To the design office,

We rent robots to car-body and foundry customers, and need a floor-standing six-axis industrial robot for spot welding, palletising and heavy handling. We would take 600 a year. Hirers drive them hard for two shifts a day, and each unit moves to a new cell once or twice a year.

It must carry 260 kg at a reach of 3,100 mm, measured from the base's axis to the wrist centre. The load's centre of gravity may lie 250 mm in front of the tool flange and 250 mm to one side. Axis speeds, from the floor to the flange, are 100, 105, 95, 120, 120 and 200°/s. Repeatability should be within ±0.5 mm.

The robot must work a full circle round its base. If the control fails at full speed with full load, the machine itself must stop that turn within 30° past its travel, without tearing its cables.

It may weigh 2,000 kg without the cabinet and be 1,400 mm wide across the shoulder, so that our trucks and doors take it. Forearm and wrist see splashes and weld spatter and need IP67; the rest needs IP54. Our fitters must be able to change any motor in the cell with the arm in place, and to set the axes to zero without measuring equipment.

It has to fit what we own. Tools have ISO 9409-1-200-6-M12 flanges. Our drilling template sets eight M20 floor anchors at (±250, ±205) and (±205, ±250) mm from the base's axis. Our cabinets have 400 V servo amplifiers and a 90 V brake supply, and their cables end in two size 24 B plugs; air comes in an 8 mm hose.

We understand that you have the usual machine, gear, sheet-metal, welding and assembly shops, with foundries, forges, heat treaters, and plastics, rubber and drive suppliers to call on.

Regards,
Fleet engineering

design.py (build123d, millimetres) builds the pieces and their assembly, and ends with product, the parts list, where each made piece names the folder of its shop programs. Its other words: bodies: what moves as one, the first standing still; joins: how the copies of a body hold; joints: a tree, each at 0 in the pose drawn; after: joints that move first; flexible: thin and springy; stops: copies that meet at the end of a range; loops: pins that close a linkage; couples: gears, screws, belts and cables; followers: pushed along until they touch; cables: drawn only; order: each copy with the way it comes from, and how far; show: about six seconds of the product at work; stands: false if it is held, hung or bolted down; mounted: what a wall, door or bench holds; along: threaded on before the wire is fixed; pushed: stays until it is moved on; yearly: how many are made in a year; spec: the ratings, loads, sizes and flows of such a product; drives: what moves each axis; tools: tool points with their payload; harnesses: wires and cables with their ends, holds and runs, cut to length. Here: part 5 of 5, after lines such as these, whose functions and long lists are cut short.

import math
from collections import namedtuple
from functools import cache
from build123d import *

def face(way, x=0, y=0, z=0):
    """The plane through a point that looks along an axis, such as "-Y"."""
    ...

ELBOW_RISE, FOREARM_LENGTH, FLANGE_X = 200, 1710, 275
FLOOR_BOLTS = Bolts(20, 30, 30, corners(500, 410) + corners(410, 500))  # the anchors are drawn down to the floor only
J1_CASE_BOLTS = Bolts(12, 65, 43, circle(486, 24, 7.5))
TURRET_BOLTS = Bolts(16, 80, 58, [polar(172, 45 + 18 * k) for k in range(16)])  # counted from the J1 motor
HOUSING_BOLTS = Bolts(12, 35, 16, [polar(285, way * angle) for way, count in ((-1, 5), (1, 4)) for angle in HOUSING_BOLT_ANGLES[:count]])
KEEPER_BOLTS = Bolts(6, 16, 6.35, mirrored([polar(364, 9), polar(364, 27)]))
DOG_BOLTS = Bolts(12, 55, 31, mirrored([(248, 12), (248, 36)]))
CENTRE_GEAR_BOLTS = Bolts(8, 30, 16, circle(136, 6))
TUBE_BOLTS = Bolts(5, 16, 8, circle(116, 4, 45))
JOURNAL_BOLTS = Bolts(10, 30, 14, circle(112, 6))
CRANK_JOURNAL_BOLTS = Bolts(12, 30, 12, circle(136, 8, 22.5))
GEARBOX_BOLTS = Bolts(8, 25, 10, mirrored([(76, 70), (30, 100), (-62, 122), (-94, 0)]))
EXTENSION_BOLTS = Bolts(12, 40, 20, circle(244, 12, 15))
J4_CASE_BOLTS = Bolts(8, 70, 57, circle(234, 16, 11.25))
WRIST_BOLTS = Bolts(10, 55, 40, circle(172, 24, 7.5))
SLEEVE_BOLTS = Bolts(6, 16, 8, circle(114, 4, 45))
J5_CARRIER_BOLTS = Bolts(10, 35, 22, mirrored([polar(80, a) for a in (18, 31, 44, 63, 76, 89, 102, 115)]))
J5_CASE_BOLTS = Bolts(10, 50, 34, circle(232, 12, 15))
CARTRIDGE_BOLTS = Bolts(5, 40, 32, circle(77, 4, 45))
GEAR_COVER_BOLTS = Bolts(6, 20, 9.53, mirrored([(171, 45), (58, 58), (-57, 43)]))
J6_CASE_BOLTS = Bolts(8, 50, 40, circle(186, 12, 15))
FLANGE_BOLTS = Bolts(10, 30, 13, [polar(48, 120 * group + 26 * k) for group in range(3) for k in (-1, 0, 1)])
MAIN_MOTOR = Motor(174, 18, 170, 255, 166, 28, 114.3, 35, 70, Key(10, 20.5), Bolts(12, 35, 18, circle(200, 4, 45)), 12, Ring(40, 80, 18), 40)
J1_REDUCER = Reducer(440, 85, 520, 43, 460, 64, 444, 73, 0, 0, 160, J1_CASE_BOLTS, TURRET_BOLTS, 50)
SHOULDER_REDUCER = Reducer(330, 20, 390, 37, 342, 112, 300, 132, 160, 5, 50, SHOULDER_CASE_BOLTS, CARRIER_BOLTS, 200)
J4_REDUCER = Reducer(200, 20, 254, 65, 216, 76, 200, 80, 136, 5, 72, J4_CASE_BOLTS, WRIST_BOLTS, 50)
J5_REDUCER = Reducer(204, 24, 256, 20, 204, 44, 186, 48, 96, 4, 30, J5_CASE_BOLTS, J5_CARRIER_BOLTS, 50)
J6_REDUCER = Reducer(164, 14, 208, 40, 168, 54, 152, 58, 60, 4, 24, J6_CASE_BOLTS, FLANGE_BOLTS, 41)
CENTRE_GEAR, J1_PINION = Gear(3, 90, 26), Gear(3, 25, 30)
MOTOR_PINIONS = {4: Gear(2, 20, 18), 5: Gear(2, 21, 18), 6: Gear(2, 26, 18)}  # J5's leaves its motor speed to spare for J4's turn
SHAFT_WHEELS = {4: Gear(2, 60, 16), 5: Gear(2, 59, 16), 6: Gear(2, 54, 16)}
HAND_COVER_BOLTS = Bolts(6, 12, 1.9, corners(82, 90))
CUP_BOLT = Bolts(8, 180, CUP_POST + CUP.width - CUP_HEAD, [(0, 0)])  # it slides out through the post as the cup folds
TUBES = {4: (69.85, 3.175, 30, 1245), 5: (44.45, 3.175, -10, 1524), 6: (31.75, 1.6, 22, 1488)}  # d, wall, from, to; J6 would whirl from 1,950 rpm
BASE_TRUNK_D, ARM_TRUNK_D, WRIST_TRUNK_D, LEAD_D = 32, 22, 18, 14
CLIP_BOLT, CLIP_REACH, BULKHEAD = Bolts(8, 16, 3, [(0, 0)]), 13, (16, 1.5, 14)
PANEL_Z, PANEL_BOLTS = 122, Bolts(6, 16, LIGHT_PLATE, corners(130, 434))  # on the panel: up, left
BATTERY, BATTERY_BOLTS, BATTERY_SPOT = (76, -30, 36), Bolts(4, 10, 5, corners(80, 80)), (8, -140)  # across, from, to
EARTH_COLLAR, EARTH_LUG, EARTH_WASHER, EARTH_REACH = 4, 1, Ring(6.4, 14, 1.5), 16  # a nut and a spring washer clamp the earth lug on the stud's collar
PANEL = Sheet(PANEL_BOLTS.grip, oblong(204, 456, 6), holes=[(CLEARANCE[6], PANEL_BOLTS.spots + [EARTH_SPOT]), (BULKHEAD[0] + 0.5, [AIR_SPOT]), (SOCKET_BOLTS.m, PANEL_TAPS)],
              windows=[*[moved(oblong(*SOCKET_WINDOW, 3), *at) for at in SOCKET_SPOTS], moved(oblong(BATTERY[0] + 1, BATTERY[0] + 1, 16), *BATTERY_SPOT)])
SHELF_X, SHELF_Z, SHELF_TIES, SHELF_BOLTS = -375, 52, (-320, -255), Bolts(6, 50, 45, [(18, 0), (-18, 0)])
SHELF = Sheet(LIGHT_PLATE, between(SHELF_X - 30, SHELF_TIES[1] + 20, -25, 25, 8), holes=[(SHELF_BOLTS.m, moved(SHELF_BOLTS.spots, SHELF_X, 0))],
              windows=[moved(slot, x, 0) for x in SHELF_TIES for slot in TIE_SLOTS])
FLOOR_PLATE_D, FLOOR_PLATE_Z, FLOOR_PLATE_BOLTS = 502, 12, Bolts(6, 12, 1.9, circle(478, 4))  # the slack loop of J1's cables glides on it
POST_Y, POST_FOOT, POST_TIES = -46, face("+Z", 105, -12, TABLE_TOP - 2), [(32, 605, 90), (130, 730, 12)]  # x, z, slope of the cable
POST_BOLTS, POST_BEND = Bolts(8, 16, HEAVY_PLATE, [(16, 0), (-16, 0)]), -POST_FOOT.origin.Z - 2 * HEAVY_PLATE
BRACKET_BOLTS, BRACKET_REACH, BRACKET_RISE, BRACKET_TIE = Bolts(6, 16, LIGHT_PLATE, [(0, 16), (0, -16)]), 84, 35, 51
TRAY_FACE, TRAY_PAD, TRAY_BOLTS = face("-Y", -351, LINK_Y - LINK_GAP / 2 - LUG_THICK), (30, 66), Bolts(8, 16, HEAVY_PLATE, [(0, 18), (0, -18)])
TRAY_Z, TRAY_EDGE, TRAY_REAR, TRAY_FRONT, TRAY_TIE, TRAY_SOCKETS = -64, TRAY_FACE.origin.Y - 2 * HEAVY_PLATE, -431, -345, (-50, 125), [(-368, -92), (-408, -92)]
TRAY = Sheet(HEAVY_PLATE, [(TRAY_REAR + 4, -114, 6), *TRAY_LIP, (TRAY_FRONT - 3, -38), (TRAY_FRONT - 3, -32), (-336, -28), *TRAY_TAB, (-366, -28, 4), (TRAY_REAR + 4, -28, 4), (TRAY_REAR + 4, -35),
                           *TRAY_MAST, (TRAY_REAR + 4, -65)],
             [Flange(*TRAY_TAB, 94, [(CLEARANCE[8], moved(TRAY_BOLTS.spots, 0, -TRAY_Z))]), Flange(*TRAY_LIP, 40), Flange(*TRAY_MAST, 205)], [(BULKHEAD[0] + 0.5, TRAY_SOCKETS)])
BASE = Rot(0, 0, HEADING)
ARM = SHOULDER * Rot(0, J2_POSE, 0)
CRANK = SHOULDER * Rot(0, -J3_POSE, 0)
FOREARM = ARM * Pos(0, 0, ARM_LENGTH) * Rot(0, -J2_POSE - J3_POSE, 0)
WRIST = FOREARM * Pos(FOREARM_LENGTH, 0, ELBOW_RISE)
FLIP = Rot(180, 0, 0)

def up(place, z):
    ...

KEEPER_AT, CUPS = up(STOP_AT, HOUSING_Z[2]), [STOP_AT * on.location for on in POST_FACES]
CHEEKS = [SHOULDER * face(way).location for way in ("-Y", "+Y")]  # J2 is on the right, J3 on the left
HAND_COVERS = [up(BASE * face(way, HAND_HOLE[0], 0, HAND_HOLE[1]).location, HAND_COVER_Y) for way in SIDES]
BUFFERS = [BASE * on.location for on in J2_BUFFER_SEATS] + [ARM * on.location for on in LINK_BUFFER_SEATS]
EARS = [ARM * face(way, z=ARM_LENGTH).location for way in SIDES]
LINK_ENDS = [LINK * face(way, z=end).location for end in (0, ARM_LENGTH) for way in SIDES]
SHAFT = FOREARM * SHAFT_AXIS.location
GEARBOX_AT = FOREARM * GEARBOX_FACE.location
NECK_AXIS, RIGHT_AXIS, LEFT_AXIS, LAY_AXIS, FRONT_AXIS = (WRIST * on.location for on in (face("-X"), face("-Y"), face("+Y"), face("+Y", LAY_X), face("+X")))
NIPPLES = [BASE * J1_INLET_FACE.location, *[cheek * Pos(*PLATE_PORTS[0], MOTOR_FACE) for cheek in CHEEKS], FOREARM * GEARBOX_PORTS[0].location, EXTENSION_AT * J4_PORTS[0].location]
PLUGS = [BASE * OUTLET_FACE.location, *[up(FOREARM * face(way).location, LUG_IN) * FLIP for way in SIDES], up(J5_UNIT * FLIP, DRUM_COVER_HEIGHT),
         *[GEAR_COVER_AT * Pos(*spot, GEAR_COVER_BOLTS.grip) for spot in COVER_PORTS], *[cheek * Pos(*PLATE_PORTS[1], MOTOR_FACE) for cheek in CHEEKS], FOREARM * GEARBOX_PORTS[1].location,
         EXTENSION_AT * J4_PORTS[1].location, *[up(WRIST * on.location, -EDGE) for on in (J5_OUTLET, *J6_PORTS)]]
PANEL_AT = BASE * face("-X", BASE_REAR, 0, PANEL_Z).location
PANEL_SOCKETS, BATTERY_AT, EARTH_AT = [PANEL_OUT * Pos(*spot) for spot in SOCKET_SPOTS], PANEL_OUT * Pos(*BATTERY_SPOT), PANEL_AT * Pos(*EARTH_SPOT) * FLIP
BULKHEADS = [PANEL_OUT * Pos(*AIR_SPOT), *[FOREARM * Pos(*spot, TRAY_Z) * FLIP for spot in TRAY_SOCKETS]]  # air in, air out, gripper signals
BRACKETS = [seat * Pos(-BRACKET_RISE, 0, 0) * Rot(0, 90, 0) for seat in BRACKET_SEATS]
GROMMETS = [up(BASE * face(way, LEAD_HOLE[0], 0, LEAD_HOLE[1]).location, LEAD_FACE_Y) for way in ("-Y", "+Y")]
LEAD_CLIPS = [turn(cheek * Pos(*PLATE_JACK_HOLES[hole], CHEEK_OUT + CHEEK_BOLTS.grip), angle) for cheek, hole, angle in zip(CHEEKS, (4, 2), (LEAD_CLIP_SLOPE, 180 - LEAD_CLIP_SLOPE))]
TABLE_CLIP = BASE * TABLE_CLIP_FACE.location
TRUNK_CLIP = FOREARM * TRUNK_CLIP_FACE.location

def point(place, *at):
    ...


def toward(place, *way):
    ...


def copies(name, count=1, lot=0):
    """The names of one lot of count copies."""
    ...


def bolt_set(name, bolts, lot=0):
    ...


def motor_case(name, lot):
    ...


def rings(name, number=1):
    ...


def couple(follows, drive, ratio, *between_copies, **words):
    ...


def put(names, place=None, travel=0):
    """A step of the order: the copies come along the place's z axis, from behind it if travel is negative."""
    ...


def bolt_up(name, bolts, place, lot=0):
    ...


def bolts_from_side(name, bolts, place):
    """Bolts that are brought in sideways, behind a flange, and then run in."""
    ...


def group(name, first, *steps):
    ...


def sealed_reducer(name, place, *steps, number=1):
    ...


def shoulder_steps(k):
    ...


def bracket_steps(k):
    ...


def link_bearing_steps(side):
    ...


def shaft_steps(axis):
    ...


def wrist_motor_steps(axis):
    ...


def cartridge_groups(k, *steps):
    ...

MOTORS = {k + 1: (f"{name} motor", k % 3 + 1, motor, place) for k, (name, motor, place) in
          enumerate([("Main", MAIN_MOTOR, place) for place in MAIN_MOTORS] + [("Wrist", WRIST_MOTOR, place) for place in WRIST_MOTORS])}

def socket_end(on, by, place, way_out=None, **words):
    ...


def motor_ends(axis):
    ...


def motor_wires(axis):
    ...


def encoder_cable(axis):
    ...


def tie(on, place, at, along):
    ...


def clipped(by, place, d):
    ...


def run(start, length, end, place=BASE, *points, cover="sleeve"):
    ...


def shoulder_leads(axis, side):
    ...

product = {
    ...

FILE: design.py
    # The wrist is a differential: the J5 and J6 rotors also turn with J4, and the cross shaft with J5. Each couple names its main drive only
    "couples": [
        couple("centre gear", "J1", J1_REDUCER.ratio, "J1 reducer input-1", "J1 reducer carrier-1", unit=True),
        couple("J1 rotor", "centre gear", -CENTRE_GEAR.teeth / J1_PINION.teeth, "J1 pinion-1", "Centre gear-1"),
        couple("J2 rotor", "J2", -SHOULDER_REDUCER.ratio, "Shoulder reducer input-1", "Shoulder reducer case-1", unit=True),
        couple("J3 rotor", "J3", -SHOULDER_REDUCER.ratio, "Shoulder reducer input-2", "Shoulder reducer case-2", unit=True),
        couple("J4 shaft", "J4", J4_REDUCER.ratio, "J4 reducer input-1", "J4 reducer carrier-1", unit=True),
        couple("J5 input", "J5", -J5_REDUCER.ratio, "J5 reducer input-1", "J5 reducer case-1", unit=True),
        couple("J5 shaft", "J5 input", 1, "J5 bevel pinion-1", "J5 bevel gear-1"),
        couple("J6 input", "J6", J6_REDUCER.ratio, "J6 reducer input-1", "J6 reducer carrier-1", unit=True),
        couple("lay shaft", "J6 input", -1, "Cross pinion-2", "J6 bevel gear-1"),
        couple("cross shaft", "lay shaft", -1, "Wrist spur gear-1", "Wrist spur gear-2"),
        couple("J6 shaft", "cross shaft", 1, "J6 bevel pinion-1", "Cross pinion-1"),
        *[couple(f"J{axis} rotor", f"J{axis} shaft", SHAFT_WHEELS[axis].teeth / MOTOR_PINIONS[axis].teeth, f"J{axis} pinion-1", f"J{axis} gear-1") for axis in TUBES],
    ],
    # Ratings stay within motor torque x ratio x 0.85, and within the reducer's rating (2.5 times that at peak).
    "drives": [
        {"joint": "J1", "by": ["Main motor stator-1", "Main motor rotor-1"], "rated": 5000, "peak": 12500, "speed": 100, "brake": True},
        {"joint": "J2", "by": ["Main motor stator-2", "Main motor rotor-2"], "rated": 9000, "peak": 22000, "speed": 105, "brake": True},
        {"joint": "J3", "by": ["Main motor stator-3", "Main motor rotor-3"], "rated": 9000, "peak": 22000, "speed": 95, "brake": True},
        {"joint": "J4", "by": ["Wrist motor stator-1", "Wrist motor rotor-1"], "rated": 1780, "peak": 4200, "speed": 120, "brake": True},
        {"joint": "J5", "by": ["Wrist motor stator-2", "Wrist motor rotor-2"], "rated": 1670, "peak": 4100, "speed": 120, "brake": True, "with": "J4"},
        {"joint": "J6", "by": ["Wrist motor stator-3", "Wrist motor rotor-3"], "rated": 780, "peak": 1900, "speed": 200, "brake": True, "with": "J5"},  # and with J4
    ],
    "tools": [{"on": "Tool flange-1", "at": point(WRIST, FLANGE_X, 0, 0), "payload_kg": 260}],
    # Bolted faces round a grease chamber get flange sealant, and every screw thread locker
    # Lip seals and grommets are drawn at the size of their seats, without the rubber's oversize
    "joins": [
        *[[*pair, "press"] for pair in (
            ("Tube seal-1", "Base-1"), ("J4 seal-1", "Extension-1"), ("J6 seal-1", "J5 shaft end-1"), ("Crank journal-1", "Crank-1"), ("Crank bearing inner-1", "Crank journal-1"), ("Diamond pin-1", "Tool flange-1"),
            ("Yoke bearing inner-1", "Bearing cartridge-1"), ("Yoke seal-1", "Tilting housing-1"), *[(f"J{axis} shaft bearing inner-1", f"J{axis} shaft end-1") for axis in TUBES],
            *[(f"J6 {end} bearing inner-1", "J6 bevel pinion-1") for end in ("head", "tail")],
            *[pair for n in (1, 2) for pair in (
                (f"Input seal-{n}", f"Shoulder plate-{n}"), (f"Cap O-ring-{n}", f"Elbow journal-{n}"), (f"Elbow seal-{n}", "Forearm-1"), (f"Elbow bearing outer-{n}", "Forearm-1"), (f"Dowel-{n}", "Forearm-1"),
                (f"Pinion needle bearing-{n}", "Forearm-1"), (f"J5 pinion bearing inner-{n}", "J5 bevel pinion-1"))],
            *[pair for n in (1, 2, 3, 4) for pair in (
                (f"Link seal-{n}", "Rear link-1"), (f"Link bearing outer-{n}", "Rear link-1"), (f"Cross bearing inner-{n}", f"Cross pinion-{(n + 1) // 2}"))])],
        *[[f"J{axis} shaft {part}-1", f"J{axis} shaft tube-1", "weld"] for axis in TUBES for part in ("end", "coupling")],  # TIG, all round, dressed flush; each shaft is then straightened and balanced
        ["J4 shaft bearing outer-1", "Forearm-1", "glue"], ["J5 shaft bearing outer-1", "J4 shaft end-1", "glue"], ["Yoke bearing outer-1", "Tilting housing-1", "glue"],  # retaining compound
        *[[buffer, on, "glue"] for lot, on in enumerate(("Turret-1", "Lower arm-1")) for buffer in copies("Arm buffer", 2, lot)],
        *[[f"Stop buffer-{n}", f"Crush cup-{n}", "glue"] for n in (1, 2)],
        ["Zero plate-1", "J4 reducer case-1", "glue"], ["Wrist stop-1", "Wrist body-1", "glue"], ["Wrist stop-2", "Wrist body-1", "glue"],
        ["Grommet-1", "Turret-1", "press"], ["Grommet-2", "Turret-1", "press"],
    ],
    # A hoist holds arm, forearm and wrist until their bolts are in. The harness is laid and tied through the open base, and the panel closes it last.
    "order": [
        group("base", "Base-1", put("Cable shelf-1", PANEL_AT, 280), put(bolt_set("Shelf screw", SHELF_BOLTS), BASE, -70), put("Floor plate-1", BASE, -20),
              put(bolt_set("Floor plate screw", FLOOR_PLATE_BOLTS), BASE, -30)),
        put("@base"), put(bolt_set("Floor washer", FLOOR_BOLTS), BASE, 20), bolt_up("Floor bolt", FLOOR_BOLTS, BASE), put("Tube seal-1", BASE, 120), put("Grease plug-1", PLUGS[0], 20),
        sealed_reducer("J1", BASE), put("@J1 reducer 1", BASE, 120), bolt_up("J1 case bolt", J1_CASE_BOLTS, BASE),
        put("Centre gear-1", BASE, 30), bolt_up("Centre gear screw", CENTRE_GEAR_BOLTS, BASE),
        put("Stop housing-1", BASE, 90), bolt_up("Stop housing screw", HOUSING_BOLTS, BASE),
        *[step for n, cup in enumerate(CUPS, 1) for step in (group(f"cup {n}", f"Crush cup-{n}", put(f"Stop buffer-{n}", cup, 20)), put(f"@cup {n}", BASE, 60),
                                                             put(f"Crush cup screw-{n}", cup, -CUP_BOLT.length - 10))],
        put("Trailing stop-1", BASE, 80), put("Stop keeper-1", BASE, 20), bolt_up("Stop keeper screw", KEEPER_BOLTS, BASE),
        group("turret", "Turret-1", put("Stop dog-1", BASE, -60), bolt_up("Stop dog screw", DOG_BOLTS, BASE * FLIP)),
        put("@turret", BASE, 100), bolt_up("Turret bolt", TURRET_BOLTS, BASE), put("Grease nipple-1", BASE, 20), put("Arm buffer-1", BUFFERS[0], 15), put("Arm buffer-2", BUFFERS[1], 15),
        group("cable tube", "Cable tube-1", put("Tube O-ring-1", BASE, -270)), put("@cable tube", BASE, 270), bolt_up("Tube screw", TUBE_BOLTS, BASE),
        group("J1 motor", motor_case("Main motor", 0) + ["Main motor rotor-1"], put("J1 pinion-1", BASE, -80), put("End washer 12-1", BASE, -30), put("J1 pinion screw-1", BASE, -50)),
        put("@J1 motor", BASE, 110), bolt_up("Main motor bolt", MAIN_MOTOR.bolts, BASE),
        put("Cable post-1", BASE, 40), bolt_up("Post screw", POST_BOLTS, BASE), put("Lead clip-3", BASE, 30), put("Clip screw-4", BASE, 30),
        group("crank", "Crank-1", put("Crank journal-1", CHEEKS[0], 40), bolt_up("Crank journal screw", CRANK_JOURNAL_BOLTS, CHEEKS[0]), put(rings("Crank"), CHEEKS[0], 60)),
        group("arm", "Lower arm-1", *bracket_steps(0), *bracket_steps(1), put(copies("Arm buffer", 2, 1), BUFFERS[2], 20), put("@crank", CHEEKS[1], 80)), put("@arm", ARM, 600),
        *shoulder_steps(0), *shoulder_steps(1),
        group("forearm", "Forearm-1", *[step for k, ear in enumerate(EARS) for step in (put(f"Grease plug-{k + 2}", ear, -20), put(rings("Elbow", k + 1), ear, 50), put(f"Elbow seal-{k + 1}", ear, 20))]),
        put("@forearm", ARM, 400),
        *[step for k, ear in enumerate(EARS) for step in (group(f"journal {k + 1}", f"Elbow journal-{k + 1}", put(f"Elbow shim-{k + 1}", ear, -30), put(f"Cap O-ring-{k + 1}", ear, 20)),
                                                          put(f"@journal {k + 1}", ear, 110), bolt_up("Journal screw", JOURNAL_BOLTS, ear, k), put(f"Elbow cap-{k + 1}", ear, 40))],
        group("link", "Rear link-1", *link_bearing_steps(0), put(copies("Link preload ring", 2), LINK_ENDS[1], 50), *link_bearing_steps(1), put(copies("Link spacer", 2), LINK_ENDS[0], 20)),
        put("@link", CRANK * face("-X").location, 200), put(copies("Link sleeve", 2), LINK_ENDS[1], 50), put(copies("Link pin", 2), LINK_ENDS[0], 160), put(copies("Link locknut", 2), LINK_ENDS[1], 20),
        put("Extension-1", SHAFT, 30), *bolts_from_side("Extension bolt", EXTENSION_BOLTS, SHAFT),
        put(copies("Pinion needle bearing", 2), GEARBOX_AT, 130), *shaft_steps(4), *shaft_steps(5), *shaft_steps(6),
        put("J4 seal-1", SHAFT, 280), put("Grease nipple-4", NIPPLES[3], 20), put("Grease nipple-5", NIPPLES[4], 20), put("Grease plug-9", PLUGS[8], 20), put("Grease plug-10", PLUGS[9], 20),
        put(copies("Dowel", 2), GEARBOX_AT, 20), put("Motor plate-1", GEARBOX_AT, 30), bolt_up("Motor plate screw", GEARBOX_BOLTS, GEARBOX_AT),
        sealed_reducer("J4", SHAFT), put("@J4 reducer 1", SHAFT, 300), bolt_up("J4 case bolt", J4_CASE_BOLTS, SHAFT), put("Zero plate-1", SHAFT, 20),
        group("J5 mitre", "J5 bevel pinion-1", put(rings("J5 pinion", 1), NECK_AXIS, 130)), group("J6 mitre", "J6 bevel pinion-1", put(rings("J6 head"), NECK_AXIS, 180)),
        group("pinions", "Pinion sleeve-1", put("@J5 mitre", FRONT_AXIS, 130), put(rings("J5 pinion", 2), NECK_AXIS, 160), put("Circlip 40-1", NECK_AXIS, 150),
              put("@J6 mitre", FRONT_AXIS, 200), put(rings("J6 tail"), NECK_AXIS, 110), put("Circlip 17-1", NECK_AXIS, 110), put("Sleeve shim-1", FRONT_AXIS, 260)),
        sealed_reducer("J5", LEFT_AXIS, put("J5 bevel gear-1", LEFT_AXIS, 30), put("End washer 8-4", LEFT_AXIS, 10), put("Shaft end screw-4", LEFT_AXIS, 25)),
        sealed_reducer("J6", FRONT_AXIS, put("J6 bevel gear-1", NECK_AXIS, 30), put("End washer 6-1", NECK_AXIS, 10), put("J6 gear screw-1", NECK_AXIS, 25)),
        *cartridge_groups(0, put(rings("Yoke"), RIGHT_AXIS, 70)), *cartridge_groups(1),
        group("tool flange", "Tool flange-1", put("Diamond pin-1", NECK_AXIS, 20)),
        group("wrist", "Wrist body-1", put("Wrist stop-1", WRIST, 10), put("Wrist stop-2", WRIST, -10), put("@pinions", NECK_AXIS, 290), bolt_up("Sleeve screw", SLEEVE_BOLTS, NECK_AXIS),
              put("Tilting housing-1", FRONT_AXIS, 260), put("@J5 reducer 1", RIGHT_AXIS, 80),
              *[{"put": [name], "path": [toward(LEFT_AXIS, 0, 0, J5_CARRIER_BOLTS.length + 4), toward(LEFT_AXIS, 0, math.copysign(150, spot[1]), 0)]}
                for spot, name in sorted(zip(J5_CARRIER_BOLTS.spots, bolt_set("J5 carrier bolt", J5_CARRIER_BOLTS)), key=lambda bolt: abs(bolt[0][1]))],
              put("Drum cover-1", RIGHT_AXIS, 40), bolt_up("J5 case bolt", J5_CASE_BOLTS, RIGHT_AXIS), put("Grease plug-4", RIGHT_AXIS, 20), put("Yoke seal-1", LEFT_AXIS, 70),
              *[step for k in (0, 1) for step in (put(f"@cartridge {k + 1}", LEFT_AXIS, 120), put(bolt_set("Cartridge screw", CARTRIDGE_BOLTS, k), LEFT_AXIS, 80))],
              put("Wrist spur gear-1", LEFT_AXIS, 40), put("Wrist spur gear-2", LEFT_AXIS, 40), put(["Circlip 17-2", "Circlip 17-3"], LEFT_AXIS, 15),
              put("Gear cover-1", LEFT_AXIS, 20), bolt_up("Gear cover screw", GEAR_COVER_BOLTS, LEFT_AXIS), put(copies("Grease plug", 2, 2), LEFT_AXIS, 20),
              *[put(f"Grease plug-{n}", PLUGS[n - 1], 20) for n in (11, 12, 13)],
              put("@J6 reducer 1", FRONT_AXIS, 70), bolt_up("J6 case bolt", J6_CASE_BOLTS, FRONT_AXIS), put("@tool flange", FRONT_AXIS, 20), put(bolt_set("Flange bolt", FLANGE_BOLTS), FRONT_AXIS, 55)),
        put("@wrist", FRONT_AXIS, 160), *bolts_from_side("Wrist bolt", WRIST_BOLTS, FRONT_AXIS),
        *wrist_motor_steps(4), *wrist_motor_steps(5), *wrist_motor_steps(6),
        group("tray", "Service tray-1", put(["Air fitting-2", "Gripper socket-1"], FOREARM, -30), put(["Bulkhead nut-2", "Bulkhead nut-3"], FOREARM, 30)),
        put("@tray", EARS[1], 40), bolt_up("Tray screw", TRAY_BOLTS, EARS[1]), put("Trunk clip-1", TRUNK_CLIP, 20), put("Clip screw-3", TRUNK_CLIP, 30),
        *[put(f"{name}-{k + 1}", cheek, 30) for k, cheek in enumerate(CHEEKS) for name in ("Grommet", "Lead clip", "Clip screw")],
        *[step for k, cover in enumerate(HAND_COVERS) for step in (put(f"Hand cover-{k + 1}", cover, 20), bolt_up("Hand cover screw", HAND_COVER_BOLTS, cover, k))],
        group("panel", "Connector panel-1", put(["Power socket-1", "Signal socket-1", "Battery case-1", "Air fitting-1"], PANEL_AT, 50), put(copies("Socket screw", 12), PANEL_AT, 50),
              put(["Bulkhead nut-1", "Earth stud-1"], PANEL_AT, -30), put("Earth nut-1", PANEL_AT, 20), put("Earth washer-1", EARTH_AT, 20), put("Earth nut-2", EARTH_AT, 20)),
        put("@panel", PANEL_AT, 60), bolt_up("Panel screw", PANEL_BOLTS, PANEL_AT),
        put(copies("Cell", 4), PANEL_AT, 70), put("Battery lid-1", PANEL_AT, 20), put("Lid screw-1", PANEL_AT, 30),
    ],
    "harnesses": [{
        "name": "Robot harness", "after": "Clip screw-2",
        "ends": {
            **{name: socket_end(f"{name.title()} socket-1", f"heavy-duty {poles}", up(place, -PANEL.thickness) * FLIP, amps=amps, keyed="coding pins", fitted_in_place=True)
               for (name, poles, amps), place in zip((("power", 37, 70), ("signal", 46, 16)), PANEL_SOCKETS)},
            "battery": socket_end("Battery case-1", "Micro-Fit 2x6", BATTERY_AT * Pos(0, 20, BATTERY[1]) * FLIP),
            "earth": {"on": "Earth stud-1", "by": "ring M6", "at": point(EARTH_AT, 0, 0, EARTH_COLLAR), "out": toward(BASE, 0, -1, 0), "row": toward(EARTH_AT)},
            **{name: socket_end(on, by, up(place, -BULKHEAD[2]) * FLIP) for (name, on, by), place in
               zip((("air in", "Air fitting-1", "fitting"), ("air out", "Air fitting-2", "fitting"), ("gripper", "Gripper socket-1", "M12 8")), BULKHEADS)},
            **{name: end for axis in MOTORS for name, end in motor_ends(axis).items()}},
        "holds": {
            **{name: tie("Cable shelf-1", BASE, (x, 0, SHELF_Z + SHELF.thickness + BASE_TRUNK_D / 2), (1, 0, 0)) for name, x in zip(("panel", "base"), SHELF_TIES)},
            **{name: tie("Cable post-1", BASE * Pos(x, POST_Y, z) * Rot(0, -slope, 0), (0, -d / 2, 0), (1, 0, 0))
               for name, (x, z, slope), d in zip(("post", "post head"), POST_TIES, (BASE_TRUNK_D, ARM_TRUNK_D))},
            **{name: tie(f"Cable bracket-{k + 1}", BRACKETS[k], (BRACKET_REACH + ARM_TRUNK_D / 2, 0, BRACKET_TIE), (0, 0, 1)) for k, name in enumerate(("arm foot", "arm head"))},
            "lever": clipped("Trunk clip-1", TRUNK_CLIP, ARM_TRUNK_D), "table": clipped("Lead clip-3", TABLE_CLIP, LEAD_D),
            "tray": tie("Service tray-1", FOREARM, (TRAY_REAR - TRAY.thickness + WRIST_TRUNK_D / 2, *TRAY_TIE), (0, 0, 1)),
            **{f"grommet {k + 2}": {"by": f"Grommet-{k + 1}", "at": point(place, 0, 0, -2), "along": toward(place)} for k, place in enumerate(GROMMETS)},
            **{f"clip {k + 2}": clipped(f"Lead clip-{k + 1}", place, LEAD_D) for k, place in enumerate(LEAD_CLIPS)}},
        "runs": [
            # These five have slack for the panel to stand open.
            run("power", 240, "panel", BASE, (-410, 50, 160), cover="ties"), run("signal", 235, "panel", BASE, (-410, -50, 160), cover="ties"), run("battery", 260, "panel", BASE, (-390, -80, 130)),
            run("air in", 300, "panel", BASE, (-390, 80, 150), cover=None), run("power", 160, "earth", BASE, (-415, 60, 95), (-460, 65, 80), cover=None),
            run("panel", 65, "base"),
            # Loose, without a sleeve: a loop on the floor plate winds and unwinds with J1, and the rest twists in the tube.
            run("base", 1515, "post", BASE, (-185, 30, 55), (-120, 130, 32), (0, 180, 30), (135, 125, 30), (180, 0, 30), (125, -110, 32), (35, -105, 55), (0, -20, 115), (0, 0, 200),
                (5, -8, 400), (28, -55, 540), cover=None),
            run("post", 180, "post head", BASE, (60, -58, 685)),
            run("post", 260, "m1", BASE, (32, -80, 660), (25, -150, 665)), run("post", 285, "e1", BASE, (28, -78, 680), (15, -140, 705)),
            run("post", 315, "grommet 2", BASE, (45, -85, 665), (90, -160, 635), (114, -230, 592)),
            run("post", 510, "table", BASE, (45, -85, 665), (110, -105, 640), (160, -85, 550), (165, -40, 465), (125, 5, 425)),
            run("table", 335, "grommet 3", BASE, (100, 125, 425), (100, 165, 490), (105, 195, 565), (114, 240, 590)),
            *shoulder_leads(2, -1), *shoulder_leads(3, 1),
            run("post head", 500, "arm foot", ARM, (-130, -60, -165), (-20, -62, -50)),  # bends past the axis of J2
            run("arm foot", 670, "arm head"),
            run("arm head", 505, "lever", ARM, (10, -32, 950), (-70, -30, 1055)),  # bends between the lugs of the elbow
            run("lever", 250, "tray", FOREARM, (-380, -45, 55)),
            run("lever", 215, "air out", FOREARM, (-330, -70, 30), cover=None), run("lever", 230, "gripper", FOREARM, (-370, -80, 45), cover=None),
            run("tray", 265, "m4", FOREARM, (-415, -80, 230), (-370, -120, 278)), run("tray", 220, "e4", FOREARM, (-420, -62, 240)),
            run("tray", 290, "m5", FOREARM, (-432, -85, 190), (-415, -165, 180)), run("tray", 215, "e5", FOREARM, (-425, -80, 185), (-410, -140, 175)),
            run("tray", 425, "m6", FOREARM, (-415, -10, 215), (-365, 95, 262), (-310, 170, 250)), run("tray", 315, "e6", FOREARM, (-430, -10, 195), (-420, 110, 175))],
        "wires": [["PE", "power.37", "earth.1", "10 mm2 flex green-yellow"], *[wire for axis in MOTORS for wire in motor_wires(axis)]],
        "cables": [*map(encoder_cable, MOTORS), {"kind": "PU hose 8x6", "d": 8, "from": "air in", "to": "air out"},
                   {"kind": "8x0.25 screened robot cable", "d": 6.8, "from": "signal", "to": "gripper",
                    "cores": [[net, str(25 + k), str(k + 1), colour, 1 if k < 2 else 0.2] for k, (net, colour) in
                              enumerate(zip(("+24V", "0V", "RI1", "RI2", "RI3", "RO1", "RO2", "RO3"), ("white", "brown", "green", "yellow", "grey", "pink", "blue", "red")))]}]}],
    "show": [
        {"move": {"J2": 56, "J3": -55, "J5": -59.5}, "seconds": 1.4},
        {"move": {"J2": 25, "J3": -20, "J5": -94.5, "J6": 90}, "seconds": 1},
        {"move": {"J1": -90, "J2": 50, "J3": -42, "J5": -72.5, "J6": 180}, "seconds": 1.4},
        {"move": {"J1": -45, "J2": 15, "J3": -10, "J4": 90, "J5": 50, "J6": 60}, "seconds": 1.4},
        {"move": {"J1": 0, "J2": 0, "J3": 0, "J4": 0, "J5": 0, "J6": 0}, "seconds": 1.2},
    ],
    "stands": False,
    "mounted": ["Base-1", *bolt_set("Floor bolt", FLOOR_BOLTS)],
    "spec": {"grams": 1800000, "mates": [["Tool flange-1", "PCD 200"]]},
}
